**Kick-off: palletizing training cell with six-axis arm**

Vocational colleges and company training centres want to teach robot handling on real equipment at a price a teaching budget can bear. We will build them a complete cell. A six-axis arm takes boxes from a powered conveyor and stacks them on a pallet under a camera, and it also sorts small workpieces. Trainees program it, wire it and service it. We plan 50 cells a year.

**The room**
- Fenced bay, 4.5 × 4.5 m inside, ceiling at 2.8 m, dry and heated. The fence is the college's.
- Whole cell under 750 kg.
- One 400 V three-phase socket, 2 kW at most; shop air at 6 bar.

**The work**
- Payload 5 kg, tool included.
- Working radius at least 1.3 m from the waist axis to the wrist centre, over at least 300° of waist turn.
- Waist, shoulder and elbow at 100°/s or more.
- Return to a taught point within 0.5 mm at the tool.
- Practice box: 330 × 345 × 200 mm, 1.5 kg. It arrives at 0.3 m/s or faster, 650 to 850 mm above the floor.
- Pallet: 1000 × 1000 × 140 mm.
- At least 16 small workpieces within reach. Boxes and workpieces are handled in one cycle, with no tool change by hand.
- The colleges' own tools must fit: ISO 9409-1-40-4-M6.

**The trainees**
- They lean on things: 500 N on a cabinet edge, 100 N on the conveyor's edge.
- Any stop button must take drive power from arm and conveyor together, and the arm must not drop.
- Motors are changed, and play in the main drives is reset, in the bay with hand tools.

**Cost**
- Works cost no more than 40,000 dollars a cell. Please let that figure steer the design early. Processes and suppliers are open.

**Design reasoning**

**Where everything has to stand**

I start with the floor. The arm goes in the middle, with the conveyor on one side, the pallet opposite and the workpiece tray in front. The stopped box and the farthest tray pocket then both lie about 1,606 mm from the waist axis. The tool works 175 mm ahead of the wrist centre, so the wrist must get out to 1,431 mm, which is more than the brief's 1.3 m.

I set the shoulder 150 mm ahead of the waist, the lower arm at 600 mm, and the forearm at 720 mm with a 120 mm rise at the elbow. With the lower arm 70° forward that gives 150 + 600 sin 70° + √(720² + 120²) = 1,444 mm.

A base standing directly on the floor puts the shoulder at 475 mm and fails. Over the box the wrist is 1,111 mm high, so it would be 636 mm up and 1,281 mm out, or 1,430 mm from the shoulder. The links span 1,324 mm at the elbow's limit. A pedestal lifts the base by 335 mm and the shoulder to 810 mm, and the arm then works nearly level.

**Keeping the elbow's drive off the elbow**

The simple layout puts the third drive at the elbow. I estimate such a drive at 30 kg, which would load the shoulder with another 30 × 9.81 × 0.564 = 166 N m. Instead it sits at the shoulder opposite the second drive, and turns the forearm through a 170 mm crank and a 600 mm rod parallel to the lower arm. The price is rod force at the end of travel: 1,200 / (0.170 × sin 20°) = 20.6 kN. The rod's spherical roller bearings are rated at 44 kN at rest.

Taking 37 kg beyond the elbow and 28 kg for the lower arm (estimates, to be weighed), the shoulder holds 205 + 77 = 282 N m at 70°. Two tension springs pull with 2 × 2.25 × 180 = 810 N on a 179 mm lever and take off 145 N m. That leaves 137 N m, against 440 rated. With 5 kg at 0.9 m, 3 kg at 0.72 m and an estimated 29 kg at 0.1 m, the elbow needs about 95 N m. For the waist I count 37 kg at 1.1 m, or 45 kg m², and allow another 15 for the lower arm and the drives. Reaching 120°/s in half a second takes about 250 N m.

**One gear train, three times**

Cost decides the reducers. Three bought precision reducers would be among the dearest items on the arm, so I use one two-stage spur train three times: 12 to 120 teeth, then 12 to 132, a ratio of 110. A 4.3 N m motor gives 473 N m before losses, and 120°/s needs 2,200 rpm of its 3,000. At the 1,200 N m peak the last mesh carries 1,200 / 0.132 = 9.1 kN on 28 mm of case-hardened tooth. Its life is to be tested.

The teeth are hobbed and hardened but not ground, which saves money and costs play. To win some back, each layshaft runs in two eccentric rings with 0.4 mm of throw. Levers outside the case turn them, and each mark is worth 0.05 mm of backlash.

**The wrist**

The roll motor drives two spur stages, 50.4 to 1. The bend and turn motors sit behind the elbow as counterweight. Each drives a belt, a long shaft through the forearm, a bevel pair and a spur stage, 50.9 to 1 together. Motors in the wrist itself would be simpler, but would hang their mass at full reach. Five kilograms centred 175 mm from the bend axis need 8.6 N m. Roll, bend and turn are rated at 19, 18 and 17.

**One tool for boxes and plugs**

Both heads sit on one wedge-shaped block: four 60 mm suction cups on one face and a two-finger gripper on another. At only 0.2 bar below ambient the cups hold 4 × 2,827 × 0.02 = 226 N, against a 15 N box. A fifth cup stands on a tab of its own. The block hangs in a hand-operated changer, and the flange under it follows the ISO pattern.

**Conveyor, frames and electrics**

Seventeen bought rollers at 95 mm pitch keep at least three under the box. Chains link them, and they slip under the box when it meets the stop. At 150 rpm they run at π × 0.05 × 2.5 = 0.39 m/s, 755 mm up. A belt would need tracking and tensioning over the same length.

Conveyor, stand and mast are 40 mm slotted aluminium profile, sawn and tapped. The cabinet is welded square tube with sheet panels.

I buy the controller, pendant, motors, bearings, belts, bevel gears, camera and valves. The stop buttons lie in series on both channels of a safety relay. It drops the conveyor's supply and the arm's drive power, and the spring-closed brakes shut.

**Processes for fifty a year**

This volume doesn't pay for dies, so the large housings are sand-cast, mostly with 1.5° of draft and 3 mm for machining. The gear cases, turntable and base are grey iron. The lower arm, crank and rod are ductile iron, because they take reversing loads. The gear covers, elbow housing and wrist housing are A356 aluminium. Shafts are turned and ground at their seats. The motor caps and hood are sintered PA12 and need no tooling.

**Getting the cables through the waist**

Eight lines climb the waist's hollow column. They stand on a 32 mm circle, 42 mm over all, in a 50 mm bore. Below it they hang in a loop in the pedestal, with over a metre free, so 170° of turn twists them by about 160° a metre. The cable is rated for 180. The tool's hose and lead are coiled at the forearm's neck and at the wrist.

**Building and servicing it**

Each gear set is pressed together on the bench and slides into its case as one. The waist goes on the pedestal first, then one shoulder case, the lower arm and the other case. The upper arm is built aside and pinned on, and rod, springs, harness and tool follow. A main motor comes off with its cap and four M8 screws. Its pinion passes through the shaft seal, so the gear case stays shut, though at the shoulder its oil is drained first. The arm must be propped as well, because the brake comes off with the motor. The cell must therefore include a prop, sized for twice the full 282 N m at the shoulder, without the springs' help, and twice the 95 N m at the elbow, since the masses behind both are estimates.

**Check against the brief**

- **Bay and ceiling:** met. The cell with the arm's swing takes about 3.9 × 3.5 m. Stretched upward, the tool reaches about 2.45 m, and the far corner of a held box about 2.66 m, under the 2.8 m.
- **Mass:** met on estimate, 605 kg. The floor plate alone is 140 kg, so plate and pedestal may run 40 kg over their allowance, still under 750.
- **Supply:** met by ratings: 1,500 VA controller, 200 W inverter and 120 W of 24 V. The three 1.3 kW main motors can't all give full power at once. Air is regulated to 5 bar.
- **Payload:** met on torque. The box leaves 3.5 kg for the tool, which is to be weighed.
- **Radius, turn, speed:** met, at 1,444 mm, 340° and 120°/s.
- **Return within 0.5 mm:** missed when a point is approached from both sides. As drawn, the waist's play is 0.074/132 + 0.14/(60 × 11) = 0.77 mrad, or about 1.25 mm at the fully stretched tool, and the wrist's spur stages add to it. Away from their balance points, gravity takes up shoulder and elbow. Approach from one side should help, and is to be tested. The controller must therefore end each taught move slowly from one side, and the waist needs a friction drag to hold its teeth on one flank; its torque has to be worked out, and is lost to the drive. The turn axis, which gravity hardly loads, can add (0.14 / 47.5 + 0.02 / 20 + 0.02 / (17.5 × 5.43)) × 156 = 0.65 mm at the cups, 156 mm off its axis, and the roll axis another (0.14 / 81 + 0.14 / (35.5 × 13.5)) × 156 = 0.32 mm. Their own friction must prove enough to hold their gears on one flank too, or they need a drag as well.
- **Box, conveyor speed and height:** met. The 330 mm box runs between guides 420 mm apart, at 0.39 m/s against 0.3, and 755 mm lies within 650 to 850.
- **Pallet:** met at its far corners, where the lowest box needs the wrist 1,202 mm out and the arm gets to 1,227 mm at that height; the row next to the arm is to be tested.
- **Workpieces and single cycle:** met, with twenty pieces.
- **Tool pattern:** met, with four M6 on a 40 mm circle round a 25 mm pilot bore.
- **Leaning:** the cabinet's rails see about 9 MPa, and the conveyor's guide bars 96 MPa under 100 N. Both are met for a downward load; the plastic guide brackets and the sheet chain guard are to be tested. Sideways it is missed: the cabinet stands free, and 500 N at its top would tip it. Its frame must be anchored to the floor, where the pull is up to 500 × 790 / 310 = 1,270 N. A guide bar pushed sideways misses too: it would see 100 × 1,530 / 4 / 120 = 319 MPa, and its aluminium yields near 200. Each guide needs a third bracket at mid-span, which brings that down to about 130 MPa.
- **Stops:** met in the circuit; stopping and holding are to be tested.
- **Service:** motors met once the prop is there. Play can be reset from outside, but the waist's lower lever has only 17 mm under its screw and needs a short key.
- **Cost:** not costed. The repeated gear train, unground teeth, sand castings and sawn profile serve it. Parts, assembly and wiring must be priced before patterns are ordered, and the design changed if together they pass 40,000 dollars.

Four tight spots stay open. The farthest pick leaves about 7 mm of reach, and the box must be drawn in as it rises, so the conveyor and cabinet must be placed with care. The mast stands 1,632 mm from the waist axis and its boom reaches in over the pallet, both inside the tool's swing, so the controller must fence them off. The rod's upper eye passes the turning motor console with 1 mm to spare, less than a sand casting may be out, so the eye's rim must be machined to size. The conveyor's guides are soft at mid-span until they get their third bracket.

The model that follows has no prop, anchorage, drag, third guide brackets or machined rim on the rod's eye yet, and must not be released until it has them and returns to a point within 0.5 mm.

design.py (build123d, millimetres) builds the pieces and their assembly, and ends with product, the parts list, where each made piece names the folder of its shop programs. Its other words: bodies: what moves as one, the first standing still; joins: how the copies of a body hold; joints: a tree, each at 0 in the pose drawn; stops: copies that meet at the end of a range; loops: pins that close a linkage; couples: gears, screws, belts and cables; springs: their two ends; cables: drawn only; order: each copy with the way it comes from, and how far; show: about six seconds of the product at work; beside: lies by the product; yearly: how many are made in a year; spec: the ratings, loads, sizes and flows of such a product; drives: what moves each axis; tools: tool points with their payload. Part 1 of 7:

FILE: design.py
"""Palletizing training cell: six-axis parallel-link arm, roller conveyor, pallet, camera mast, controller stand, cabinet."""
import math
from bisect import bisect
from collections import defaultdict
from contextlib import contextmanager
from functools import cache
from itertools import accumulate

from build123d import *


# ---- arm: links and pose
ARM_AT = (650, 1630, 335)
SHOULDER_AHEAD, SHOULDER_HIGH, LOWER_ARM, ELBOW_RISE, FOREARM, HAND = 150, 475, 600, 120, 720, 85
CRANK = 170
WAIST_TURN, LEAN, DIP, BEND = 2, 41, 15, -17
# ---- main gear train, three times; z runs outward from the arm's middle plane
MOTOR_AT = (-100, -145)
FAST_MESH, SLOW_MESH = (1, 12, 120), (2, 12, 132)  # module, pinion, wheel
SHIFT, PLAY, BEVEL_PLAY = 0.4, 0.07, 0.01  # profile shift of all pinions; by how many mm a spur tooth is thin, and a lapped bevel tooth
ECCENTRIC, THROW, SET_IN = 54, 0.4, 0.09  # the rings round a layshaft's bearings, and how far they are set into the slow mesh
RING_FLOOR, RING_WALL, RING_STUB, RING_FLATS, RING_CORD, RING_GLAND = 4, 6, 12, 9.5, 2, (15.2, 2.6)  # a ring's floor, the casting behind it, its stub, and the stub's O-ring
GLAND_LEAD = (1.2, 20, 0.3)  # the lead-in of an O-ring's gland, ISO 3601-2: length, degrees, radius of its edges
LEVER_THICK, LEVER_LONG, SCALE_R, SCALE_MARKS = 4, 27, 29, range(-20, 21, 10)  # a mark is 0.05 mm of backlash
PINION_SHANK, PINION_NECK, PINION_SUNK, PINION_KEY = 12, 173, 6, (4, 184, 200)  # in the motor's shaft; a key is (width, from, to)
CASE_R, LAY_LOBE, MOTOR_LOBE, CASE_WALL, BOLT_INSET = 153, 82, 78, 16, 8.5
CASE_BOSS, CASE_PAD, CASE_FLOOR, CASE_PARTING, CASE_SPLIT, COVER_FLANGE, MOTOR_PAD = 88, 100, 104, 112, 172, 184, 196
HUB_FROM, WHEEL_FROM, WEB_FROM, WHEEL_TO, HUB_TO = 128, 124, 142, 152, 176
WHEEL_BORE, WHEEL_BOLTS, WHEEL_FLANGE = 100, 120, 138
LAY_FROM, LAY_TEETH, LAY_WHEEL = 107, 121, 155
SHAFT_END, SHAFT_TIP, SHAFT_BOLTS, SHAFT_HEADS, END_SEAL, MOTOR_SEAL = 76, 201, 47, 159, (65, 8), (20, 35, 7)
WAIST_LIFT, COLUMN_END, COLUMN_BORE, COLUMN_BOLTS, TURNTABLE_TOP = 20, 72, 50, 70, 225
LEG_BOLTS, LEG_DOWELS, LEG_HIGH = range(-45, 96, 28), (-3, 53), 240
GUIDE_BOLTS, DRAIN_DROP = [(-72, 0), (72, 0)], 62  # of the harness guide; of the drain plug under the layshaft
SPRING_ANCHOR, HORN_TIP, LUG_FACE, CARRIER_BOLTS = (-30, 178), (-125, 214), 122, 172
LUG_BOLTS = [(SPRING_ANCHOR[0] + x, SPRING_ANCHOR[1]) for x in (-24, 24)]
SPRING_SIDE, SLEEVES, SLEEVE_WALL, SLEEVE_FROM, SLEEVE_LONG = 92, (56, 52), 1.5, 50, 300
SPRING_D, SPRING_WIRE, SPRING_COILS, SPRING_FREE, HOOK, HOOK_PIN = 46, 5, 41, 280, 67, 10
# ---- end stops of axes 1 to 3: a buffer on a soft pin, met two to five degrees past the working range
STOP_PIN, BUFFER, WAIST_STOP, ARM_STOP = (16, 45), (30, 22), 200, 118  # across and long; radii
WAIST_EAR = -15  # beside the front foot's screw; its pin stands opposite
STOP_EARS, EAR_R, STOP_ANGLE, STOP_FACE, CRANK_STOP_FACE = (-93, 96), 14, 181.5, 79, 53  # angles count up from forward
ZERO_MARK, SHOULDER_MARK, ELBOW_MARK = 3, 145, -35  # size of the zero marks, and where two of them lie
# ---- servo motors: flange, its thickness, bolt circle, bolt, body, length, stator, shaft, shaft's nose
MAIN_MOTOR, WRIST_MOTOR = (112, 12, 130, 8, 114, 140, 100, 20, 18), (56, 6, 64, 4, 54, 110, 50, 8, 32)
WRIST_PILOT, WRIST_SEAL = (40, 4), (16, 5)  # a wrist motor's spigot, and the shaft seal in it
MOTOR_CAP, CAP_BOLTS = (142, 34), 104  # across flats and deep; screws
CAP_NOTCH, LEAD_LEVEL, SMALL_PLUG = (16, 14, 15), 8, (-14, 15, 30)  # a main motor's cable way; a wrist motor's plug: place, across, high
WAIST_CAP = (122, 19)  # low, as the rod passes over it when the arm leans back
# ---- base
BASE_FEET, FOOT_HIGH, BASE_DECK, BASE_PAD, BASE_BACK, BOX_FRONT, BOX_HIGH, BOX_WIDE = [(210, 0), (-130, 193), (-130, -193)], 36, 90, 96, -380, -260, 185, 300
BOX_SLOPE, DECK_CIRCLE, OIL_CIRCLE = 28, 270, 230
EYE_HOLES = [(-288, y) for y in (-110, 110)]  # for lifting eyes
PLATE_BOLTS = [(x, y) for x in (-48, 48) for y in (-112, 112)]
BOARD, BOARD_AT, BOARD_DROP, POWER_AT, SIGNAL_AT, AIR_AT, BRAKE_AT = (100, 70), -46, 20, (0, 75), (17, 30), (-15, 40), (-15, 17)
BOARD_PLUGS = [(43, 14), (43, -14), *[(13 * k - 32.5, 29) for k in range(6)]]  # controller, brake button, six resolvers
SOCKET, SOCKET_BOLTS, SOCKET_HOLE = (93, 43), (103, 32), (82, 35)  # heavy-duty connector of size 16B
REGULATOR_LEVEL, REGULATOR_BOLTS, REGULATOR_OUT = 170, [(-28, 28), (28, 28)], 26
FLOOR_PLATE, PEDESTAL_TUBE, PEDESTAL_TOP = (300, 1350, 1190, 2690, 15), 250, 20
LOOP_AT, LOOP_LOW, LOOP_SLOT, BASE_CLAMPS = -92, -252, 60, [(-222, y) for y in (16, -16)]  # the harness hangs in a loop in the pedestal
# ---- lower arm: along it, back, front, half width, fullness
LOWER_ROWS = [(-30, 14, 108, 70, 6), (30, 10, 114, 72, 6), (100, 10, 114, 69, 6), (190, 10, 111, 62, 6), (270, 10, 112, 58, 6), (430, 8, 118, 55, 6), (500, -6, 100, 52, 5.5), (555, -26, 69, 48, 5), (600, -34, 34, 44, 4.5)]
EQUIPMENT_HOLES = [(x, s) for x in (45, 80) for s in (200, 420)]
CLAMP_WALLS, CLAMP_LOOP, CLAMP_RISE = (-54.5, -48), 22, 15  # the harness clamps inside it
SILL_AT, SILL_HALF, FRONT_HOLE = (108, 474), 46, (112, 0, 250)  # the bar under its upper window; a thread in its front for a hose clip
LOWER_WALL, CHEEK_R, CHEEK_IN, HEAD_R, HEAD_SIDE, ROD_SIDE = 6, 98, 58, 41, 48, 15
ROD_BEARING, ROD_EYE, ROD_HALF, ROD_COLLAR, ROD_BORE = "22205", 31, 13.5, 32, 24.97
# ---- upper arm; x runs across it, y up, z forward from the elbow
ROLL_FAST_MESH, ROLL_MESH, BEVEL_MESH, WRIST_MESH, MITRE_MESH = (1, 19, 71), (1, 12, 162), (1, 14, 35), (1.25, 14, 76), (2.5, 16, 16)
BELT_PITCH, BELT_TEETH, BELT_WIDE, BELT_SPAN, PULLEYS, PULLEY_LONG = 3, 75, 9, 51.13, (16, 60), 23
ROLL_MOTOR_AT, GEARBOX_FLOOR, GEARBOX_SPLIT, NECK_R, COLLAR_R, COLLAR_FROM, NECK_END = (-100, -15), -58, -99, 62, 71, 185, 215
ROLL_MOTOR_FACE, ROLL_HUB, ROLL_SET_SCREWS, PULLER_HOLES = -41, 17, -57, (120, 16)
ROLL_FAST_TEETH, GREASE_AT, LEAD_CLAMP = (-81, -70), (-108, 12), (240, -78)
FOOT_BOLTS, FOOT_FROM, FOOT_TO, LUG_OUT, LUG_HALF, ROD_PIN_END = [(-36, -100), (-8, -108), (58, -100)], -118, -68, 49, 27, 45  # the rod's lug and its foot
EAR_IN, EAR_OUT, EAR_SEAT, SIDE_BOX_BOLTS, SIDE_BOX_PAD = 52, 79, 56, [(-66, 48), (-62, 74)], 67
SPINDLE_END, SPINDLE_BOLTS, TUBE_BOLTS, TUBE_PILOT, CONSOLE_BOLTS, HOOD_BOLTS, CONSOLE_R, CONSOLE_END, HOOD_END = -116, 65, 112, 102, 132, 164, 86, -179, -300
PLATE_THICK, PLATE_PILOT, PLATE_SUNK, PLATE_SCREWS, CONSOLE_BOSS = 9, 160, 3, (35, 145, 215, 325), 8.5  # of the motor plate
TUBE_ROOT, TUBE_TIP, WRIST_JOINT, WRIST_SPIGOT, WRIST_SCREWS = 124, 112, -80, 103, (60, 120, 240, 300)
SHAFT_SIDE, SHAFT_FLAT, SET_SCREW_AT, BELT_PLANES, PLATE_SWING, CLIPS_AT = 21.5, 0.5, 5.5, (-147.5, -161.5), (-10, 3), (420, 614)
# ---- wrist, from its centre; x runs along the bend axis
WRIST_CHEEK, CHEEK_FACE, WRIST_SLOT, BEND_RANGE, WRIST_CAP = [(0, 0, 58), (0, -51, 29)], 52.5, 27.5, 115, 38
TILT_HALF, TILT_R, TILT_FRONT, NOSE_D, NOSE_FLANGE, NOSE_BOLTS, NOSE_END = 26, 30, 32, 50, 6, 20.5, 72
ROOM_FLOOR, WRIST_TEETH, TRUNNION_END, TRUNNION_BOLTS, TILT_BORE, NOSE_SPIGOT = 40.5, (42, 51.5), 41.5, 52.5, 45, (46, 23.8)
PINION_BACK, CROWN_FRONT, CROWN_BACK, IDLER_BACK, MITRE_FRONT, MITRE_BACK = 20, 2, 12, 26, 15, 29  # from the apexes of the bevel gears
INPUT_D, INPUT_LONG, INPUT_BOLTS, LONG_SHAFT_END, CIRCLIP = 76, 27, 66, -116, (42.5, 1.85)
ROUND_KEY, ROUND_KEY_AT = 4, (8.5, 0)
CROWN_BORE, CROWN_HUB, CROWN_KEY, SLIP = 10, 18, (3, 10.5, 18.5), 0.02  # SLIP: the play of a seat that takes retaining compound
MITRE_BORE, IDLER_KEY, FLANGE_KEY, FLANGE_WASHER = 16.98, (5, 12, 26), (5, 16.5, 28.5), (21, 4)
FLANGE_D, FLANGE_PILOT, FLANGE_BOLTS = 50, 25, 40  # ISO 9409-1-40-4-M6
# ---- tool; z runs out of the flange
CHANGER_D, CHANGER_FLOOR, CHANGER_SPLIT, CHANGER_END, CHANGER_PLUG, PLUG_FROM, CHANGER_LOCK, LOCK_PIN = 70, 16, 46, 55, 52, 23, 36, 8
WEDGE_FACE, WEDGE_END, HEADS_AT = 22, 110, 90  # its three faces lie along the axis, and the heads stand square on them
GRIPPER_WAY, CUPS_WAY, ISLAND_WAY, LOCK_WAY = -90, 30, 135, -40
POST_D, POST_LONG, POST_BOLTS = 36, 40, 11
CUP_GRID, CUP_PLATE, STEM_LONG, CUP_D, BIG_CUP_D = (72, 90), 5, 65, 60, 70
TAB_AT, TAB_WIDE, TAB_ROOT, TAB_ANGLE, TAB_BEND, TAB_LONG, TAB_HOLE, BIG_STEM = 60, 30, 72, 30, 7.5, 32, 17, 100  # the big cup's lip stands 18 mm clear of the valves
GRIPPER_LONG, JAW_OPEN, JAW_TRAVEL, JAW_BOLTS, FINGER_LONG = 42, 15, 5, (5, 12), 34
ISLAND_OUT, ISLAND_FROM, ISLAND_TO, ISLAND_BOLTS, BRACKET_BOLTS = 74, -40, 64, (-20, 30), (-10, 10)
# ---- aluminium profile of the 40 series, slot 8
BAR, SLOT, LIP, SLOT_DEEP, CORE_HOLE = 40, 8, 4.5, 12.2, 6.8
BRACKET_HOLE, FOOT_STUD = 24, 80
# ---- controller stand, from the axis of its front left post
STAND_SPAN, STAND_FROM, STAND_TOP, STAND_SHELF, SHELF_BOLTS = 585, 81, 715, 270, (-180, 180)
CONTROLLER_AT, CONTROLLER = (62, 60, STAND_SHELF), (449, 442, 310)
HOLDER_AT, HOLDER_WIDE, HOLDER_DEEP, PENDANT_LEAN, PENDANT_THICK = (50, 95), 140, 195, 45, 45
HOLDER_WING = (100, 228, 180)  # behind the pendant's stop button: its lower edge, its end, its upper edge
CABLE_HOOK_AT, CABLE_HOOK_DROP, CABLE_HOOK_BOLTS, PACKING = 150, 95, (-10, 10), 1.6  # panels and shelves are made short by a washer
# ---- cabinet, from its front left corner
CABINET_AT, CABINET, CABINET_FROM, TUBE, TUBE_WALL = (645, 15), (600, 360, 790), 50, 50, 2.5
RIVET_NUT = 9
DOOR_GAP, DOOR_DEEP, PIVOT_IN, PIVOT_OFF, PANEL_INSET, PANEL_BOLTS = 4, 24, 12, 16, 5, 40
LATCH_AT, DISPLAY_AT, DISPLAY = (103, 385), (255, 638), (91, 59)
BUTTONS, BUTTON_ROWS = (227, 279, 334), (549, 475)
DOOR_SCREWS = [(x, z) for x in (347, 391) for z in (615, 659)] + [(502, 676), (502, 278), (397, 556), (181, 278)]  # they hold cable ties inside the door
DIN_LEVELS, DIN_LONG, GLANDS, EARTH_STUD = (640, 440, 240), 420, range(120, 481, 60), (190, -270)
DOOR_STUD, PANEL_STUD, WELD_STUD = (420, 200), (0, -280), (7.5, 1, 12)  # earth studs; flange, its height, length
TRAY_BOX, WORK_COLUMNS, WORK_ROWS, WORK_D, WORK_HIGH = (22, 20, 515, 300), (73, 173, 273, 373), (52, 104, 156, 208, 260), 32, 30
# ---- conveyor, from the axis of its front left leg
CONVEYOR_AT, CONVEYOR_TURN, BED_WIDE, LEG_SPAN, LEG_FROM, BED_FROM, BED_ENDS = (2035, 345), 4.3, 540, 1340, 70, 690, (-211, 1461)
CROSS_LEVELS, LONG_LEVEL = (190, 510), 230
ROLLERS, ROLLER_D, ROLLER_FIRST, DRIVE_ROLLER = 17, 50, -160, 8
CHAIN_PITCH, CHAIN_TEETH, ROLLER_LINKS, DRIVE_LINKS, CHAIN_ROWS = 9.525, 14, 10, 30, (34, 50, 66)  # chain 06B; spans in pitches
GUARD_FACE, GUARD_LOW, TROUGH_DROP, TROUGH_LONG, TROUGH_GAP, TROUGH_BOLTS = 74.5, 16, 31, 770, 68, (-330, 0, 330)  # round the roller chains
DUCT_FACE, DUCT_HALF, DUCT_BOLTS = 87, 48, (-62, 62)  # round the drive chain
CRADLE, CRADLE_FLOOR, CRADLE_LIP, CRADLE_SLOTS, MOTOR_D, MOTOR_FROM, MOTOR_TO = (470, 800), 360, 28, (330, 390, 450), 120, 90, 440
GUIDE_FACES, GUIDE_ENDS, GUIDE_LEVEL, GUIDE_HIGH, CLAMPS_AT, CLAMP_OUT, ROD_LONG = (70, 490), (-220, 1500), 840, 36, (-100, 1430), 32, 170
BOX_AT, BOX = (315, 408), (330, 345, 200)
# ---- mast and pallet
MAST_AT, MAST_HIGH, BOOM_LONG, MAST_PLATE, MAST_STRIP, CAMERA_OUT = (-972, 1810), 2115, 750, (-208, -246, 192, 154, 10), (160, 1960), 662
PALLET_AT, PALLET, PALLET_HIGH, PALLET_DECK, PALLET_FEET, LATTICE = (-293, 1780), 1000, 140, 40, 430, (80, 125)

# ======================================================================== features
X, Y, Z = Vector(1, 0, 0), Vector(0, 1, 0), Vector(0, 0, 1)
ON = (Align.CENTER, Align.CENTER, Align.MIN)
PITCH = {3: 0.5, 4: 0.7, 5: 0.8, 6: 1, 8: 1.25, 10: 1.5, 12: 1.75, 16: 2, 20: 2.5, 22: 1.5, 13.16: 1.337}  # 13.16 is G1/4
CLEAR = {3: 3.4, 4: 4.5, 5: 5.5, 6: 6.6, 8: 9, 10: 11, 12: 13.5, 16: 17.5}
KEY_DEPTHS = {3: (1.8, 1.4), 4: (2.5, 1.8), 5: (3, 2.3)}  # DIN 6885: in the shaft and in the hub
DRAFT, STOCK = 1.5, 3  # of sand castings: degrees, and machining allowance
FEATURES = []  # the machined features of the pieces built so far, in their order


def note(kind, **sizes):
    FEATURES.append(dict(kind=kind, **sizes))


def polar(radius, angle):
    return radius * math.cos(math.radians(angle)), radius * math.sin(math.radians(angle))


def ring(count, circle, start=0, centre=(0, 0)):
    return [(centre[0] + x, centre[1] + y) for x, y in (polar(circle / 2, start + 360 * k / count) for k in range(count))]


def level(z, points=((0, 0),)):
    return [(x, y, z) for x, y in points]


def grid(xs, ys):
    return [(x, y) for x in xs for y in ys]


def bearing_of(a, b):
    return math.degrees(math.atan2(b[1] - a[1], b[0] - a[0]))


def apex(a, b, from_a, from_b, side=1):
    """The point at two given distances from a and b, to the left (1) or right (-1) of the line between them."""
    span = math.dist(a, b)
    x, y = polar(from_a, bearing_of(a, b) + side * math.degrees(math.acos((from_a**2 + span**2 - from_b**2) / (2 * from_a * span))))
    return a[0] + x, a[1] + y


def hull(circles, grow=0):
    """The face that a band drawn round the circles (x, y, r) encloses."""
    circles = [(x, y, r + grow) for x, y, r in circles]
    if len(circles) == 1:
        return Face(Wire.make_circle(circles[0][2], Plane((*circles[0][:2], 0))))
    runs = []
    for a in circles:
        for b in circles:
            if math.dist(a[:2], b[:2]) > abs(a[2] - b[2]) + 1e-6:
                way = bearing_of(a, b) - math.degrees(math.acos((a[2] - b[2]) / math.dist(a[:2], b[:2])))
                u, v = polar(1, way)
                if all(c[0] * u + c[1] * v + c[2] <= a[0] * u + a[1] * v + a[2] + 1e-6 for c in circles):
                    runs.append((way % 360, a, b))
    runs.sort()
    rim = lambda c, way: Vector(*c[:2]) + Vector(*polar(c[2], way))
    edges = []
    for (way, a, b), (then, _, _) in zip(runs, runs[1:] + runs[:1]):
        edges += [Edge.make_line(rim(a, way), rim(b, way)), Edge.make_three_point_arc(rim(b, way), rim(b, way + (then - way) % 360 / 2), rim(b, then))]
    return Face(Wire(edges))


def disc(d, at=(0, 0)):
    return hull([(*at, d / 2)])


def corners(x0, y0, x1, y1, r):
    return [(x, y, r) for x, y in grid(sorted({x0 + r, x1 - r}), sorted({y0 + r, y1 - r}))]


def oblong(x0, y0, x1, y1, r=0):
    return hull(corners(x0, y0, x1, y1, r)) if r else outline([(x0, y0), (x1, y0), (x1, y1), (x0, y1)])


def outline(points):
    """A face through the points (x, y), or (x, y, r) where the corner is rounded."""
    face = Face(Wire.make_polygon([p[:2] for p in points]))
    for p in points:
        if len(p) > 2:
            face = face.fillet_2d(p[2], [face.vertices().sort_by_distance((*p[:2], 0))[0]])
    return face


def prism(face, z0, z1, plane=Plane.XY):
    return Solid.extrude(plane.offset(z0) * face, plane.z_dir * (z1 - z0))


def block(x0, y0, z0, x1, y1, z1, r=0):
    return prism(oblong(x0, y0, x1, y1, r), z0, z1)


def arc_slot(radius, start, end, wide):
    """A slot with round ends about the origin, between two angles."""
    middle, half = (start + end) / 2, wide / 2
    cap = lambda turn, way: Vector(*polar(radius, turn)) + Vector(*polar(half, turn + way))
    sides = [Edge.make_three_point_arc(*(polar(radius + s * half, turn) for turn in (start, middle, end))) for s in (-1, 1)]
    return Face(Wire(sides + [Edge.make_three_point_arc(cap(turn, 0), cap(turn, way), cap(turn, 180)) for turn, way in ((start, -90), (end, 90))]))


def drafted(circles, z0, z1, edge=0, plane=Plane.XY, draft=DRAFT, foot=0):
    """A cast boss or pocket on a hull of circles. It is full size at z0, where foot blends it into its wall, and narrows toward z1, where its edge is rounded."""
    circles = [(x, y * math.copysign(1, z1 - z0), r) for x, y, r in circles]
    solid = Solid.extrude_taper(hull(circles), Z * abs(z1 - z0), draft)
    solid = solid.fillet(edge, solid.faces().sort_by(Axis.Z)[-1].edges()) if edge else solid
    if foot:
        solid = united(solid, prism(hull(circles, foot + 0.5), -0.5, 0))
        solid = solid.fillet(foot, [e for face in solid.faces().filter_by(Plane.XY) for wire in face.inner_wires() for e in wire.edges()])
    return plane.offset(z0) * (solid if z1 > z0 else solid.rotate(Axis.X, 180))


def split_boss(circles, z0, parting, z1, edge=0, plane=Plane.XY):
    """A cast boss that narrows both ways from the parting."""
    return united(drafted(circles, parting, z0, edge, plane), drafted(circles, parting, z1, edge, plane))


def roof(z0, z1):
    """All between two faces across z that lean in by the draft, both ways from a parting at x = 0. They pass z0 and z1 there."""
    lean = 300 * math.tan(math.radians(1.1))
    return prism(outline([(0, z0), (300, z0 + lean), (300, z1 - lean), (0, z1), (-300, z1 - lean), (-300, z0 + lean)]), -300, 300, across(Y, 0))


def spun(points, axis=Plane.XY):
    """The solid that the section (r, z) sweeps round the plane's z axis."""
    return axis * Solid.revolve(Plane.XZ * outline(points), 360, Axis.Z)


def steps(z, *runs):
    """A stepped contour from z upward: (diameter, up to z) for a cylinder, (diameter, up to z, end diameter) for a cone."""
    points = []
    for d, to, *end in runs:
        points += [p for p in ((d / 2, z), ((end[0] if end else d) / 2, to)) if p not in points[-1:]]
        z = to
    return points


def turned(outside, inside=None, edge=0.5, root=0):
    """Revolves an outer and an inner contour; every outer corner gets a lead-in chamfer, and a shoulder's root that radius."""
    inside = inside or [(0, outside[0][1]), (0, outside[-1][1])]
    loop, sides = [Vector(*p) for p in outside + inside[::-1]], ([], [])
    for k, here in enumerate(loop):
        back, on = loop[k - 1] - here, loop[(k + 1) % len(loop)] - here
        turn = on.normalized().cross(back.normalized()).Z
        c = min(edge, 0.4 * back.length, 0.4 * on.length) * (here.X > 0 and turn > 0.9)
        sides[k >= len(outside)].extend((round(p.X, 4), round(p.Y, 4), *[root] * (root > 0 and turn < -0.9)) for p in ([here + back.normalized() * c, here + on.normalized() * c] if c else [here]))
    note("turn", outside=sides[0], inside=sides[1][::-1])
    add(spun(sides[0] + sides[1]))


def sink(section, at, way):
    add([spun(section, Plane(p, z_dir=way)) for p in at], mode=Mode.SUBTRACT)


def tip(d, point=140):
    return d / 2 / math.tan(math.radians(point / 2))


def drill(at, way, d, depth, through=True, counterbore=None, ream=False, countersink=0, point=140):
    """Holes from the points at, in a face that looks along way. A blind reamed hole has 2 mm of pilot hole under it."""
    wide, deep = counterbore or (d, 0)
    pilot = d - 0.2 * (ream and not through)
    end = depth + 2 * (pilot < d)
    mouth = [(countersink / 2, 0), (d / 2, (d - countersink) / 2)] if countersink else [(wide / 2, 0), (wide / 2, -deep), (d / 2, -deep)]
    section = [(0, 0), *mouth, (d / 2, -depth), (pilot / 2, -depth), (pilot / 2, -end), (0, -end - tip(pilot, point) * (not through))]
    note("hole", at=at, way=way, d=d, depth=depth, through=through, counterbore=counterbore, ream=ream, countersink=countersink)
    sink(list(dict.fromkeys(section)), at, way)


def tap(at, way, m, depth, through=False):
    """Tapped holes; a blind one is drilled three pitches deeper than its thread."""
    core = round(round((m - PITCH[m]) * 20 + 0.01) / 20, 2)
    end = depth + 3 * PITCH[m]
    note("tap", at=at, way=way, m=m, pitch=PITCH[m], d=core, depth=depth, drilled=end, through=through)
    sink([(0, 0), (m / 2, 0), (m / 2, -depth), *([(0, -depth)] if through else [(core / 2, -depth), (core / 2, -end), (0, -end - tip(core))])], at, way)


def zero_mark(at, way):
    """One of two dimples that line up at an axis's zero, where its turn count is set"""
    drill([Vector(at) + way * 0.5], way, ZERO_MARK, 2, through=False, point=118)


def flats(shaft, z0, z1):
    """Two flats on a round shaft, under a pulley's set screws."""
    for way, turn in ((X, 0), (Y, 90)):
        cut = Rot(0, 0, turn) * block(shaft / 2 - SHAFT_FLAT, -shaft / 2, z0, shaft / 2, shaft / 2, z1)
        note("flat", way=way, height=shaft / 2 - SHAFT_FLAT, cut=cut)
        add(cut, mode=Mode.SUBTRACT)


def key_shape(wide, z0, z1):
    return hull([(0, z0 + wide / 2, wide / 2), (0, z1 - wide / 2, wide / 2)])


def key_seat(shaft, wide, z0, z1):
    """For a parallel key, on the +x side of a shaft."""
    deep = KEY_DEPTHS[wide][0]
    pocket(key_shape(wide, z0, z1), X, shaft / 2 - deep, deep + 1.6)


def hub_keyway(bore, wide, z0, z1):
    add(block(0, -wide / 2, z0, bore / 2 + KEY_DEPTHS[wide][1], wide / 2, z1), mode=Mode.SUBTRACT)


def groove(d, z0, z1, bore):
    """A circlip's groove in a turned bore."""
    note("groove", d=d, z0=z0, z1=z1, bore=bore)
    add(prism(disc(d), z0, z1), mode=Mode.SUBTRACT)


def seat(at, way, d, depth, was=0, lead=0.8, through=False):
    """Bored seats with a lead-in chamfer; was is the hole that is there before."""
    note("seat", at=at, way=way, d=d, depth=depth, was=was, lead=lead, through=through)
    sink(list(dict.fromkeys([(0, 0), (d / 2 + lead, 0), (d / 2, -lead), (d / 2, -depth), (0, -depth)])), at, way)


def lead_in(at, way, d, lead):
    """Chamfers the far end of a bore."""
    note("lead_in", at=at, way=way, d=d, lead=lead)
    sink([(0, 0), (d / 2 + lead, 0), (d / 2, -lead), (0, -lead)], at, way)


def gland_lead(at, way, d):
    """A shallow cone with rounded edges, which squeezes an O-ring into its bore without cutting it."""
    long, angle, edge = GLAND_LEAD
    mouth = d / 2 + long * math.tan(math.radians(angle))
    note("gland_lead", at=at, way=way, d=d)
    sink([(0, 1), (mouth + 1, 1), (mouth + 1, 0), (mouth, 0, edge), (d / 2, -long, edge), (d / 2, -long - edge), (0, -long - edge)], at, way)


def across(way, height):
    """The plane at that height along a main axis. Its u and v are the other two axes in their order."""
    k = [abs(c) for c in way].index(1)
    return Plane(Vector(way) * (height * sum(way)), (Y, X, X)[k], (X, -Y, Z)[k])


def skim(face, way, height, stock=STOCK, hole=0):
    """Faces a cast pad off to that height; hole is the cored opening in its middle."""
    floor = across(way, height) * face
    note("skim", floor=floor, way=way, stock=stock, hole=hole)
    add(Solid.extrude(floor, way * (stock + 0.5)), mode=Mode.SUBTRACT)


def pocket(face, way, height, depth, through=False):
    """Mills the face's outline out, down to that height."""
    floor = across(way, height) * face
    note("pocket", floor=floor, way=way, depth=depth, through=through)
    add(Solid.extrude(floor, way * depth), mode=Mode.SUBTRACT)


def contour(face, way, height, depth, through=False):
    """Mills away all that lies outside the face's outline, down to that height."""
    floor = across(way, height) * face
    note("contour", floor=floor, way=way, depth=depth, through=through)
    add(Solid.extrude(across(way, height) * Face(disc(3000).outer_wire(), [face.outer_wire()]), way * depth), mode=Mode.SUBTRACT)


def cast(body, cores=(), prints=()):
    """The rough casting: the body that the pattern leaves in the sand, less the cores, which lie in their prints."""
    note("cast", body=body, cores=list(cores), prints=list(prints))
    add(body)
    for core in cores:
        add(core, mode=Mode.SUBTRACT)


def flank(module, teeth, shift, backlash):
    """Radius and half tooth angle at root, foot, middle and tip of an involute flank of 20 degrees."""
    pitch, rake = module * teeth / 2, math.radians(20)
    base, root, top = pitch * math.cos(rake), pitch + module * (shift - 1.25), pitch + module * (shift + 1)
    roll = lambda r: math.sqrt(max(r * r / base**2 - 1, 0))
    half = lambda r: math.degrees((module * (math.pi / 2 + 2 * shift * math.tan(rake)) - backlash) / (2 * pitch) + math.tan(rake) - rake - roll(r) + math.atan(roll(r)))
    foot = max(base, root)
    return [(r, half(r)) for r in (root, foot, (foot + top) / 2, top)]


def gear_tip(module, teeth, shift):
    return module * (teeth + 2 + 2 * shift)


def hob(module, teeth, shift, z0, z1):
    """Cuts spur teeth into the blank; one tooth stands on the x axis."""
    # The shop can't grind teeth, so they run as quenched: a mesh has 0.14 mm of backlash, of which growth and runout take 0.12 at most
    note("hob", module=module, teeth=teeth, shift=shift, backlash=PLAY, z0=z0, z1=z1)
    (r0, a0), (r1, a1), (r2, a2), (r3, a3) = flank(module, teeth, shift, PLAY)
    edges, step = [], 360 / teeth
    for k in range(teeth):
        at = lambda r, a: polar(r, k * step + a)
        edges += [Edge.make_three_point_arc(at(r1, s * a1), at(r2, s * a2), at(r3, s * a3)) for s in (-1, 1)]
        edges += [Edge.make_line(at(r0, s * a0), at(r1, s * a1)) for s in (-1, 1) if r1 > r0]
        edges += [Edge.make_three_point_arc(at(r3, -a3), at(r3 + 0.1, 0), at(r3, a3)), Edge.make_three_point_arc(at(r0, a0), at(r0, step / 2), at(r0, step - a0))]
    add(prism(Face(disc(2 * r3 + 4).outer_wire(), [Wire(edges)]), z0, z1), clean=False, mode=Mode.SUBTRACT)


def meshing(a, teeth_a, turn_a, b, teeth_b):
    """The turn of the gear at b that puts its teeth between those of the gear at a."""
    line = bearing_of(a, b)
    return line + 180 + 180 / teeth_b - (turn_a - line) * teeth_a / teeth_b


def sheet(thickness, face, *flanges, radius=None):
    """Bent sheet. The face lies on z = 0; a flange (a, b, legs) leaves it to the right of the line a to b, by legs (angle, flat length). A fourth number names the leg that it leaves instead."""
    radius, panels, bends, flat = radius or thickness, [(Plane.XY, Plane.XY)], [], [face]
    add(prism(face, 0, thickness))
    for a, b, legs, *parent in flanges:
        a, b = Vector(*a), Vector(*b)
        here, start = [Plane(p.location * Plane(a, (b - a).cross(Z), Z).location) for p in panels[sum(parent)]]
        width, along, run = (b - a).length, here.y_dir, 0
        for angle, length in legs:
            hinge = Axis(here.from_local_coords((0, 0, thickness + radius if angle > 0 else -radius)), along * -math.copysign(1, angle))
            add(Solid.revolve(here * Plane.YZ.location * oblong(0, 0, width, thickness), abs(angle), hinge))
            here = Plane(hinge.position + (here.origin - hinge.position).rotate(Axis((0, 0, 0), hinge.direction), abs(angle)), *(v.rotate(Axis((0, 0, 0), hinge.direction), abs(angle)) for v in (here.x_dir, here.z_dir)))
            add(prism(oblong(0, 0, length, width), 0, thickness, here))
            allowance = math.radians(abs(angle)) * (radius + 0.38 * thickness)
            bends.append((start.from_local_coords((run + allowance / 2, 0)), start.from_local_coords((run + allowance / 2, width)), angle))
            panels.append((here, Plane(start.from_local_coords((run + allowance, 0)), start.x_dir, Z)))
            run += allowance + length
            here = Plane(here.from_local_coords((length, 0)), here.x_dir, here.z_dir)
        flat.append(start * oblong(0, 0, run, width))
    note("sheet", thickness=thickness, radius=radius, flat=flat, panels=panels, bends=bends)


def tray(thickness, w, d, high):
    """A panel w by d about the origin, its outer face on z = 0, with four flanges turned up."""
    x, y = w / 2 - 2 * thickness, d / 2 - 2 * thickness
    rim = [(-x, -y), (x, -y), (x, y), (-x, y)]
    sheet(thickness, outline(rim), *[(a, b, [(90, high - 2 * thickness)]) for a, b in zip(rim, rim[1:] + rim[:1])])


def window(face, thickness):
    """Cuts the face's outline out of a sheet's flat middle."""
    note("window", face=face)
    add(prism(face, 0, thickness), mode=Mode.SUBTRACT)


def sawn(length, **section):
    """A length of stock along z. The section is a round, tube, rect, box, or the face of an extrusion (polygon)."""
    note("saw", length=length, section=section)
    s = section
    if s["type"] == "polygon":
        face = s["face"]
    elif s["type"] in ("round", "tube"):
        face = Face(disc(s["d"]).outer_wire(), [disc(s["d"] - 2 * s["wall"]).outer_wire()] if "wall" in s else [])
    else:
        side = lambda less: oblong(less - s["w"] / 2, less - s["h"] / 2, s["w"] / 2 - less, s["h"] / 2 - less, max(s.get("r", 0) - less, 0)).outer_wire()
        face = Face(side(0), [side(s["wall"])] if "wall" in s else [])
    add(prism(face, 0, length))


def section(x, y0, y1, z0, z1, n, slope):
    """A full oval across X at x: y0 to y1 wide, z0 to z1 high; n is 2 for an ellipse, 6 for nearly square. Both halves lean in by the draft."""
    y, half, mid, edges = (y0 + y1) / 2, (y1 - y0) / 2, (z0 + z1) / 2, []
    for high in (z1 - mid, z0 - mid):
        lean = min(slope * abs(high), 0.6 * half)
        turns = [k * math.pi / 400 for k in range(401)]
        rise = [abs(math.sin(t)) ** (2 / n) if 0 < k < 400 else 0 for k, t in enumerate(turns)]
        fine = [Vector(x, y + (half - lean * r) * math.copysign(abs(math.cos(t)) ** (2 / n), math.cos(t)), mid + high * r) for t, r in zip(turns, rise)]
        run = [0, *accumulate((b - a).length for a, b in zip(fine, fine[1:]))]
        spots = [(bisect(run, s := run[-1] * k / 20) - 1, s) for k in range(1, 20)]
        points = [fine[0], *(fine[i] + (fine[i + 1] - fine[i]) * ((s - run[i]) / (run[i + 1] - run[i])) for i, s in spots), fine[-1]]
        ways = [Vector(0, -lean, way * high).normalized() * (run[-1] / 20) for way in (1, -1)]
        edges.append(Edge.make_spline(points, ways, parameters=list(range(21)), scale=False))
    return Wire(edges)


def flowing(rows, wall=0, plane=Plane.XY, draft=2 * DRAFT, count=16):
    """A smooth body along the plane's x through rows (x, y0, y1, z0, z1, n); with wall, the room inside it."""
    rows = [(x, y0 + wall, y1 - wall, z0 + wall, z1 - wall, n) for x, y0, y1, z0, z1, n in rows]
    rates = [[(v - u) / (b[0] - a[0]) for u, v in zip(a, b)] for a, b in zip(rows, rows[1:])]
    slopes = [rates[0], *([2 * p * q / (p + q) if p * q > 0 else 0 for p, q in zip(a, b)] for a, b in zip(rates, rates[1:])), rates[-1]]
    wires = []
    for i in range(count):
        x = rows[0][0] + (rows[-1][0] - rows[0][0]) * i / (count - 1)
        k = min(bisect([r[0] for r in rows], x), len(rows) - 1) - 1
        h = rows[k + 1][0] - rows[k][0]
        t = (x - rows[k][0]) / h
        row = [(1 + 2 * t) * (1 - t) ** 2 * a + t * (1 - t) ** 2 * h * p + t * t * (3 - 2 * t) * b + t * t * (t - 1) * h * q for a, b, p, q in zip(rows[k], rows[k + 1], slopes[k], slopes[k + 1])]
        wires.append(plane * section(*row, math.tan(math.radians(draft))))
    return Solid.make_loft(wires)


def united(*solids):
    return solids[0].fuse(*solids[1:]).clean().solid()


# ======================================================================== standard parts
CAP_HEAD = {3: (5.5, 2.5), 4: (7, 3), 5: (8.5, 4), 6: (10, 5), 8: (13, 6), 10: (16, 8), 12: (18, 10), 16: (24, 14)}  # ISO 4762: head, key
BUTTON_HEAD = {3: (5.7, 1.65, 2), 4: (7.6, 2.2, 2.5), 5: (9.5, 2.75, 3), 6: (10.5, 3.3, 4), 8: (14, 4.4, 5)}  # ISO 7380: head, height, key
SCREW_KINDS = {"ISO4762": "Cap", "ISO7380": "Button", "ISO10642": "Countersunk", "ISO4026": "Set"}
NUTS = {4: (7, 3.2, 2.2), 5: (8, 4.7, 2.7), 6: (10, 5.2, 3.2), 8: (13, 6.8, 4), 12: (18, 10.8, 6), 20: (30, 18, 10)}  # ISO 4032 and 4035: key, height, thin height
LOCK_WASHERS, SHIM = {6: (6.4, 11, 0.7), 8: (8.4, 15, 0.8)}, 0.5  # DIN 6798: bore, outside, thickness
WASHERS, WIDE_WASHER, FINE_PITCH = {6: (6.4, 12, 1.6)}, (5.3, 15, 1.2), {12: 1, 20: 1.5}  # ISO 7089; ISO 7093; the threads of panel fittings, EN 60423
BALL_BEARINGS = {"608": (8, 22, 7), "6000": (10, 26, 8), "6001": (12, 28, 8), "6203": (17, 40, 12), "6204": (20, 47, 14), "61812": (60, 78, 10), "61815": (75, 95, 10), "61816": (80, 100, 10), "61820": (100, 125, 13)}
ROLLER_BEARINGS = {"22205": (25, 52, 23)}  # spherical rollers, sealed: C0 44 kN
TAPER_BEARINGS = {"30206": (30, 62, 17.25, 16, 14), "30214": (70, 125, 26.25, 24, 21), "30218": (90, 160, 32.5, 30, 26)}  # bore, outside, width, cone, cup


def journal(bore):
    """The shaft under a bearing's inner ring, k5 to m5."""
    return round(bore + (0.02 if bore >= 30 else 0.01 if bore >= 15 else 0.005), 3)


def nest(outside):
    """The bore round a bearing's outer ring, M7 to N7."""
    return round(outside - (0.02 if outside >= 47 else 0.01), 2)


def hexagon(af):
    return outline(ring(6, af / math.cos(math.pi / 6)))


@cache
def make_screw(standard, m, length):
    with BuildPart() as screw:
        shank = [(0, -length), (m / 2 - 0.1 * m, -length), (m / 2, 0.1 * m - length), (m / 2, 0)]
        if standard == "ISO4762":
            (head, key), high = CAP_HEAD[m], m
            add(spun([*shank, (head / 2, 0), (head / 2, 0.9 * m), (head / 2 - 0.1 * m, m), (0, m)]))
        elif standard in ("ISO10642", "ISO4026"):
            head, high, key = (2.24 * m, -m, 5 * m / 8) if standard == "ISO10642" else (m, -m, m / 2)
            add(spun([*shank[:3], *[(m / 2, (m - head) / 2)] * (head > m), (head / 2, 0), (0, 0)]))
        else:
            head, high, key = BUTTON_HEAD[m]
            add(spun([*shank, (head / 2, 0), (head / 2, high), (0, high)]))
            fillet(screw.edges().group_by(Axis.Z)[-1].filter_by(GeomType.CIRCLE), 0.8 * high)
        add(prism(hexagon(key), 0.45 * high, max(high, 0)), mode=Mode.SUBTRACT)
    return screw.part


@cache
def make_nut(m, thin):
    af, high = NUTS[m][0], NUTS[m][1 + thin]
    with BuildPart() as nut:
        add(prism(hexagon(af), 0, high))
        add(spun([(m / 2, 0), (af / 2, 0), (0.6 * af, 0.1 * af), (0.6 * af, high - 0.1 * af), (af / 2, high), (m / 2, high)]), mode=Mode.INTERSECT)
    return nut.part


@cache
def make_star_knob(d, m, length):
    """The hub's face lies on z = 0; the stud points to -z."""
    with BuildPart() as knob:
        add(spun([(0, -length), *steps(-length, (m, 0), (0.45 * d, 0.25 * d), (0.45 * d, 0.32 * d, d), (d, 0.56 * d), (d, 0.62 * d, 0.85 * d)), (0, 0.62 * d)]))
        add([prism(disc(0.28 * d, p), 0.2 * d, d) for p in ring(7, 1.1 * d)], mode=Mode.SUBTRACT)
    return knob.part


@cache
def make_ring(bore, outside, width, edge=0.5):
    """Washers, dowels and the rings of ball bearings."""
    with BuildPart() as part:
        turned(steps(0, (outside, width)), steps(0, (bore, width)) if bore else None, edge)
    return part.part


@cache
def make_grommet(bore, hole):
    with BuildPart() as bush:
        add(spun([(bore / 2, -4), *steps(-4, (1.03 * hole, 0), (hole + 4, 1.5)), (bore / 2, 1.5)]))
    return bush.part


@cache
def make_key(wide, long):
    """Its underside lies on x = 0, and it runs along z."""
    with BuildPart() as part:
        add(prism(key_shape(wide, 0, long), 0, wide, CROSSWAYS))
    return part.part


def make_o_ring():
    with BuildPart() as part:
        Torus((RING_STUB + RING_CORD) / 2, RING_CORD / 2)
    return part.part


def make_ball_ring(size, outer):
    bore, outside, width = BALL_BEARINGS[size]
    split = bore + 0.32 * (outside - bore)
    return make_ring(split + 0.2, outside, width) if outer else make_ring(bore, split, width)


@cache
def make_roller_ring(size, outer):
    """The outer ring has a spherical race, in which the inner ring and its rollers are one ball"""
    bore, outside, width = ROLLER_BEARINGS[size]
    with BuildPart() as part:
        add(make_ring(bore, outside, width))
        with Locations((0, 0, width / 2)):
            Sphere(0.44 * outside + 0.05 * outer, mode=Mode.SUBTRACT if outer else Mode.INTERSECT)
    return part.part


def make_taper_ring(size, outer):
    """The cup's back lies on z = 0; the cone carries its rollers, drawn as one band."""
    bore, outside, width, cone, cup = TAPER_BEARINGS[size]
    track = lambda z: (0.27 * bore + 0.73 * outside) / 2 - 1 + z * math.tan(math.radians(15))
    with BuildPart() as part:
        if outer:
            add(spun([(track(0), 0), (outside / 2 - 1, 0), (outside / 2, 1), (outside / 2, cup), (track(cup), cup)]))
        else:
            low, rib = width - cone, (0.6 * bore + 0.4 * outside) / 2
            add(spun([(bore / 2, low), (rib - 4, low), (rib - 4, low + 2), (track(low + 2) - 0.1, low + 2), (track(cup) - 0.1, cup), (rib, width - 2), (rib, width), (bore / 2 + 1, width), (bore / 2, width - 1)]))
    return part.part


@cache
def make_seal(shaft, outside, width):
    with BuildPart() as seal:
        r, wide, u, v = shaft / 2, outside / 2, (outside - shaft) / 20, width / 10
        add(spun([(r + 2 * u, 0), (wide, 0), (wide, 9 * v), (wide - 0.6 * u, width), (wide - 2 * u, width), (wide - 2 * u, 2 * v), (r + 4 * u, 2 * v), (r + 3.5 * u, 8.5 * v), (r + u, 8.5 * v), (r, 7 * v), (r, 6 * v)]))
    return seal.part


# ======================================================================== the parts list and the order of work
PIECES, PLACES, BODIES = {}, defaultdict(list), defaultdict(list, ground=[])
JOINS, JOINTS, COUPLES, LOOPS, SPRINGS, DRIVES, CABLES, STOPS = [], [], [], [], [], [], [], []
ORDER = [[]]
WHITE, STEEL, ALUMINIUM, BLACK = "#e6e6e8 paint", "steel", "aluminium", "black plastic"


def made(name, material, finish, **words):
    PIECES[name] = {"folder": name.lower().replace(" ", "_"), "material": material, "finish": finish, **words}
    return name


def bought(name, sold_as, finish=None, material=None, grams=None, **words):
    PIECES[name] = {k: v for k, v in dict(bought=sold_as, finish=finish, material=material, grams=grams, **words).items() if v}
    return name


def thread(m, at, way, length, male=False, pitch=None):
    return {"male": male, "d": m, "pitch": pitch or PITCH[m], "from": list(at), "to": list(Vector(at) + way * length)}


def spot(frame, point=(0, 0, 0)):
    return [round(c, 3) for c in (frame * Pos(*point)).position]


def heading(frame, way=Z):
    return [round(c, 6) for c in (frame * Pos(*way)).position - frame.position]


def facing(point, way, x=None):
    return Plane(point, x_dir=x, z_dir=way).location


def place(name, frame, body="ground"):
    PLACES[name].append(frame)
    BODIES[body].append(f"{name}-{len(PLACES[name])}")
    return BODIES[body][-1]


def put(copies, frame=Location(), way=Z, path=None, travel=250, **words):
    """One step of assembly. The copies come from way, or along the path, both in that frame."""
    moves = {"path": [heading(frame, Vector(move)) for move in path]} if path else {} if "in_place" in words else {"from": heading(frame, way), "travel": travel}
    ORDER[-1].append({"put": [copies] if isinstance(copies, str) else list(copies), **moves, **words})
    return copies


def fit(name, frame, body="ground", way=Z, on=None, by="press", **words):
    copy = put(place(name, frame, body), frame, way, **words)
    JOINS.extend([copy, other, by] for other in ([on] if isinstance(on, str) else on or ()))
    return copy


@contextmanager
def aside(name, frame=Location(), way=Z, **words):
    """What is put together inside this block is built on the bench, and then goes in as one."""
    ORDER.append([])
    yield
    work = ORDER.pop()
    ORDER[-1].append({"group": name, "steps": work})
    put("@" + name, frame, way, **words)


def screws(m, length, frame, at, way=Z, body="ground", standard="ISO4762", travel=None, path=None):
    """The arm's and the tool's screws are class 12.9 or 10.9, and go in with a thread locker that also seals."""
    name = bought(f"{SCREW_KINDS[standard]} screw M{m}x{length}", f"{standard} M{m}x{length}", "zinc steel")
    SHAPES[name] = make_screw, (standard, m, length)
    return put([place(name, frame * facing(p, way), body) for p in at], frame, way, path, travel or length + 20)


def nuts(m, frame, at, way=Z, body="ground", thin=False, travel=25, fine=False):
    size = f"M{m}x{FINE_PITCH[m]}" if fine else f"M{m}"
    name = bought(f"{'Thin nut' if thin else 'Nut'} {size}", f"{'ISO4035' if thin else 'ISO4032'} {size}", "zinc steel")
    SHAPES[name] = make_nut, (m, thin)
    return put([place(name, frame * facing(p, way), body) for p in at], frame, way, travel=travel)


def washers(m, frame, at, way=Z, body="ground", comes=None):
    name = bought(f"Washer M{m}", f"ISO7089 M{m}", "zinc steel")
    SHAPES[name] = make_ring, (*WASHERS[m], 0.1)
    return put([place(name, frame * facing(p, way), body) for p in at], frame, comes or way, travel=40)

def wide_screws(length, frame, at, way, body):
    """M5 cap screws on wide washers."""
    name = bought("Wide washer M5", "wide washer {} x {} x {}".format(*WIDE_WASHER), "zinc steel", "steel")
    SHAPES[name] = make_ring, (*WIDE_WASHER, 0.2)
    put([place(name, frame * facing(p, way), body) for p in at], frame, way, travel=20)
    screws(5, length, frame, [Vector(p) + way * WIDE_WASHER[2] for p in at], way, body)


def parallel_key(shaft, sizes, frame, body, into, path=None):
    wide, z0, z1 = sizes
    name = bought(f"Key {wide}x{z1 - z0:g}", f"parallel key DIN 6885 A, {wide} x {wide} x {z1 - z0:g}", STEEL, "steel C45")
    SHAPES[name] = make_key, (wide, z1 - z0)
    return fit(name, frame * Pos(shaft / 2 - KEY_DEPTHS[wide][0], 0, z0), body, X, on=into, travel=20, path=path)


def bonded_screws(m, length, frame, at, way=Z):
    """Button screws on serrated washers, whose teeth cut through the paint and carry the earth on."""
    put([place(lock_washer(m), frame * facing(p, way)) for p in at], frame, way, travel=20)
    screws(m, length, frame, [Vector(p) + way * LOCK_WASHERS[m][2] for p in at], way, standard="ISO7380")


def lock_washer(m):
    name = bought(f"Lock washer M{m}", f"serrated lock washer M{m}, DIN 6798 A", "zinc steel", "spring steel")
    SHAPES[name] = make_ring, (*LOCK_WASHERS[m], 0.1)
    return name


def shim(bore, outside, frame, body):
    """Peeled at assembly, until tapered bearings have their preload or bevel gears just run free."""
    name = bought(f"Shim {bore}x{outside}", f"peelable shim ring, {bore} x {outside} x {SHIM}", STEEL, "steel")
    SHAPES[name] = make_ring, (bore + 0.1, outside, SHIM, 0)
    return fit(name, frame, body, travel=60)


def grommet(bore, hole, frame, body, into):
    name = bought(f"Grommet {hole}", f"rubber cable bush for a {hole} mm hole, bore {bore}", "black rubber", "rubber")
    SHAPES[name] = make_grommet, (bore, hole)
    return fit(name, frame, body, on=into, travel=20)


def star_knob(d, m, length, frame, body="ground"):
    name = bought(f"Star knob {d}", f"seven-lobe clamping knob, {d} across, stud M{m} x {length}", BLACK, "PA6", round(d * d / 50), threads=[thread(m, (0, 0, 0), -Z, length, True)])
    SHAPES[name] = make_star_knob, (d, m, length)
    return fit(name, frame, body, travel=length + 15)


def dowels(d, length, frame, at, way, body, into):
    """ISO 8734 pins, centred on the points. In a reamed hole m6 is only a transition fit, so they go into the piece named with retaining compound."""
    name = bought(f"Dowel {d}x{length}", f"hardened parallel pin, {d} across to m6, {length} long", STEEL, "hardened steel")
    SHAPES[name] = make_ring, (0, d, length)
    copies = put([place(name, frame * facing(Vector(p) - way * length / 2, way), body) for p in at], frame, way, travel=length)
    JOINS.extend([copy, into, "glue"] for copy in copies)


def ball_bearing(size, frame, housing, shaft, way=Z):
    """Both rings of a sealed ball bearing, on the bodies of its housing and its shaft. Returns (outer, inner)."""
    bore, outside, width = BALL_BEARINGS[size]
    thin = size.startswith("618")
    names = [bought(f"Bearing {size} {part}", f"thin section ball bearing {size}-2RS, {bore} x {outside} x {width}" if thin else f"BEARING {size}", "steel", thin and "bearing steel 100Cr6", thin and round(share * (outside**2 - bore**2) * width / 240))
             for part, share in (("outer", 0.62), ("inner", 0.38))]
    SHAPES.update({names[0]: (make_ball_ring, (size, True)), names[1]: (make_ball_ring, (size, False))})
    return put([place(names[0], frame, housing), place(names[1], frame, shaft)], frame, way)


def roller_bearing(size, frame, housing, shaft, way=Z):
    sold = "sealed spherical roller bearing {} x {} x {}, greased, static rating 44 kN".format(*ROLLER_BEARINGS[size])
    names = [bought(f"Bearing {size} {part}", sold, STEEL, "bearing steel 100Cr6", grams) for part, grams in (("outer", 80), ("inner", 130))]
    SHAPES.update({names[0]: (make_roller_ring, (size, True)), names[1]: (make_roller_ring, (size, False))})
    return put([place(names[0], frame, housing), place(names[1], frame, shaft)], frame, way)


def taper_rings(size, frame, housing, shaft):
    """A tapered bearing comes apart, so each ring can be pressed home by itself. Returns (cup, cone)."""
    bore, outside, width, *_ = TAPER_BEARINGS[size]
    names = [bought(f"Bearing {size} {part}", f"single-row tapered bearing, bore {bore}, outside {outside}, width {width}, ISO 355", "ground steel", "bearing steel 100Cr6", round(share * (outside**2 - bore**2) * width / 225))
             for part, share in (("cup", 0.33), ("cone", 0.67))]
    SHAPES.update({names[0]: (make_taper_ring, (size, True)), names[1]: (make_taper_ring, (size, False))})
    return [place(names[0], frame, housing), place(names[1], frame, shaft)]


def taper_bearing(size, frame, housing, shaft, way=Z):
    return put(taper_rings(size, frame, housing, shaft), frame, way)


def seal(sizes, frame, body, into, way=Z):
    """Its rubber rim is 0.3 oversize and its lip 1 mm undersize; both are drawn as fitted"""
    name = bought("Lip seal {}x{}".format(*sizes), "rotary shaft seal {} x {} x {}, type A, nbr".format(*sizes), "black rubber", "rubber", round((sizes[1]**2 - sizes[0]**2) * sizes[2] / 600))
    SHAPES[name] = make_seal, sizes
    return fit(name, frame, body, way, on=into)


def pressed(rings, housing=None, shaft=None):
    JOINS.extend([ring_, other, "press"] for ring_, other in zip(rings, (housing, shaft)) if other)


def hinge(name, on, moves, frame, way=Z, **words):
    JOINTS.append({"name": name, "type": "hinge", "on": on, "moves": moves, "at": spot(frame), "axis": heading(frame, way), **words})


def cable(d, finish, *runs):
    """Each run is (body, frame, points). The cable heads from each point's forerunner to its follower, unless a fourth to sixth number gives its way."""
    marks = [(body, Vector(spot(frame, p[:3])), p[3:] and Vector(heading(frame, Vector(p[3:])))) for body, frame, points in runs for p in points]
    ways = [way or sum(((b[1] - a[1]).normalized() for a, b in zip(marks[max(k - 1, 0):k + 1], marks[max(k - 1, 0) + 1:k + 2])), Vector()) for k, (_, _, way) in enumerate(marks)]
    lowest = lambda k: marks[k][1].Z < 30 and not marks[k][2]  # there it lies flat on the floor
    ways = [Vector(way.X, way.Y) if lowest(k) else way for k, way in enumerate(ways)]
    CABLES.append({"d": d, "finish": finish, "through": [[body, list(at), [round(c, 4) for c in way.normalized()]] for (body, at, _), way in zip(marks, ways)]})


SHAPES = {}  # the function and the sizes of each standard part in use


def copies(name, shape):
    return [at * shape for at in PLACES[name]]


# ======================================================================== arm: frames
BASE = Pos(*ARM_AT) * Rot(0, 0, -90)
TURN = BASE * Rot(0, 0, WAIST_TURN)
SHOULDER = TURN * Pos(SHOULDER_AHEAD, 0, SHOULDER_HIGH)
LOWER = SHOULDER * Rot(0, LEAN, 0)
ELBOW = LOWER * Pos(0, 0, LOWER_ARM) * Rot(0, DIP - LEAN, 0)
UPPER = ELBOW * facing((0, 0, ELBOW_RISE), X, Y)
WRIST = UPPER * Pos(0, 0, FOREARM)
TILT = WRIST * Rot(BEND, 0, 0)
FLANGE = TILT * Pos(0, 0, HAND)
SIDEWAYS, CROSSWAYS = across(Y, 0), across(X, 0)
ARM_CLAMPS = [facing((x, y, s), Y, Z) for (x, s), y in zip(EQUIPMENT_HOLES, CLAMP_WALLS)]
RING_LONG = RING_FLOOR + BALL_BEARINGS["6204"][2]
WAIST_TRAIN = 180 - bearing_of((0, 0), MOTOR_AT)
REGULATOR = BASE * facing((-PEDESTAL_TUBE / 2, 0, FLOOR_PLATE[4] - ARM_AT[2] + REGULATOR_LEVEL), -X, -Y)
SLOPE = facing((BASE_BACK + 34, 0, 121), Vector(*polar(1, 180 - BOX_SLOPE)).rotate(Axis.X, 90), Vector(*polar(1, 90 - BOX_SLOPE)).rotate(Axis.X, 90))


def span(mesh):
    return mesh[0] * (mesh[1] + mesh[2]) / 2


def train(turn=0, hand=1):
    """Where layshaft and motor lie in a gear case."""
    motor = polar(math.hypot(*MOTOR_AT), bearing_of((0, 0), MOTOR_AT) + turn)
    return [(x, hand * y) for x, y in (apex((0, 0), motor, span(SLOW_MESH) - SET_IN, span(FAST_MESH)), motor)]


def case_shape(lay, motor, grow=0):
    return [(0, 0, CASE_R + grow), (*lay, LAY_LOBE + grow), (*motor, MOTOR_LOBE + grow)]


def motor_bolts(sizes, at=(0, 0), turn=0):
    return ring(4, sizes[2], 45 + turn, at)


def oil_holes(motor):
    """For the plugs that show the teeth and the oil's level, and for the breather, where the oil goes in. At the waist, those in the floor drain it."""
    spread = 70 if abs(motor[1]) > 1 else 45  # at the waist they clear the rails
    return [polar(OIL_CIRCLE / 2, bearing_of((0, 0), motor) + turn) for turn in (-spread, spread, 180)]


def drain_hole(lay):
    """At the lowest point of an upright case."""
    return lay[0] + 4, lay[1] + math.copysign(DRAIN_DROP, lay[1])
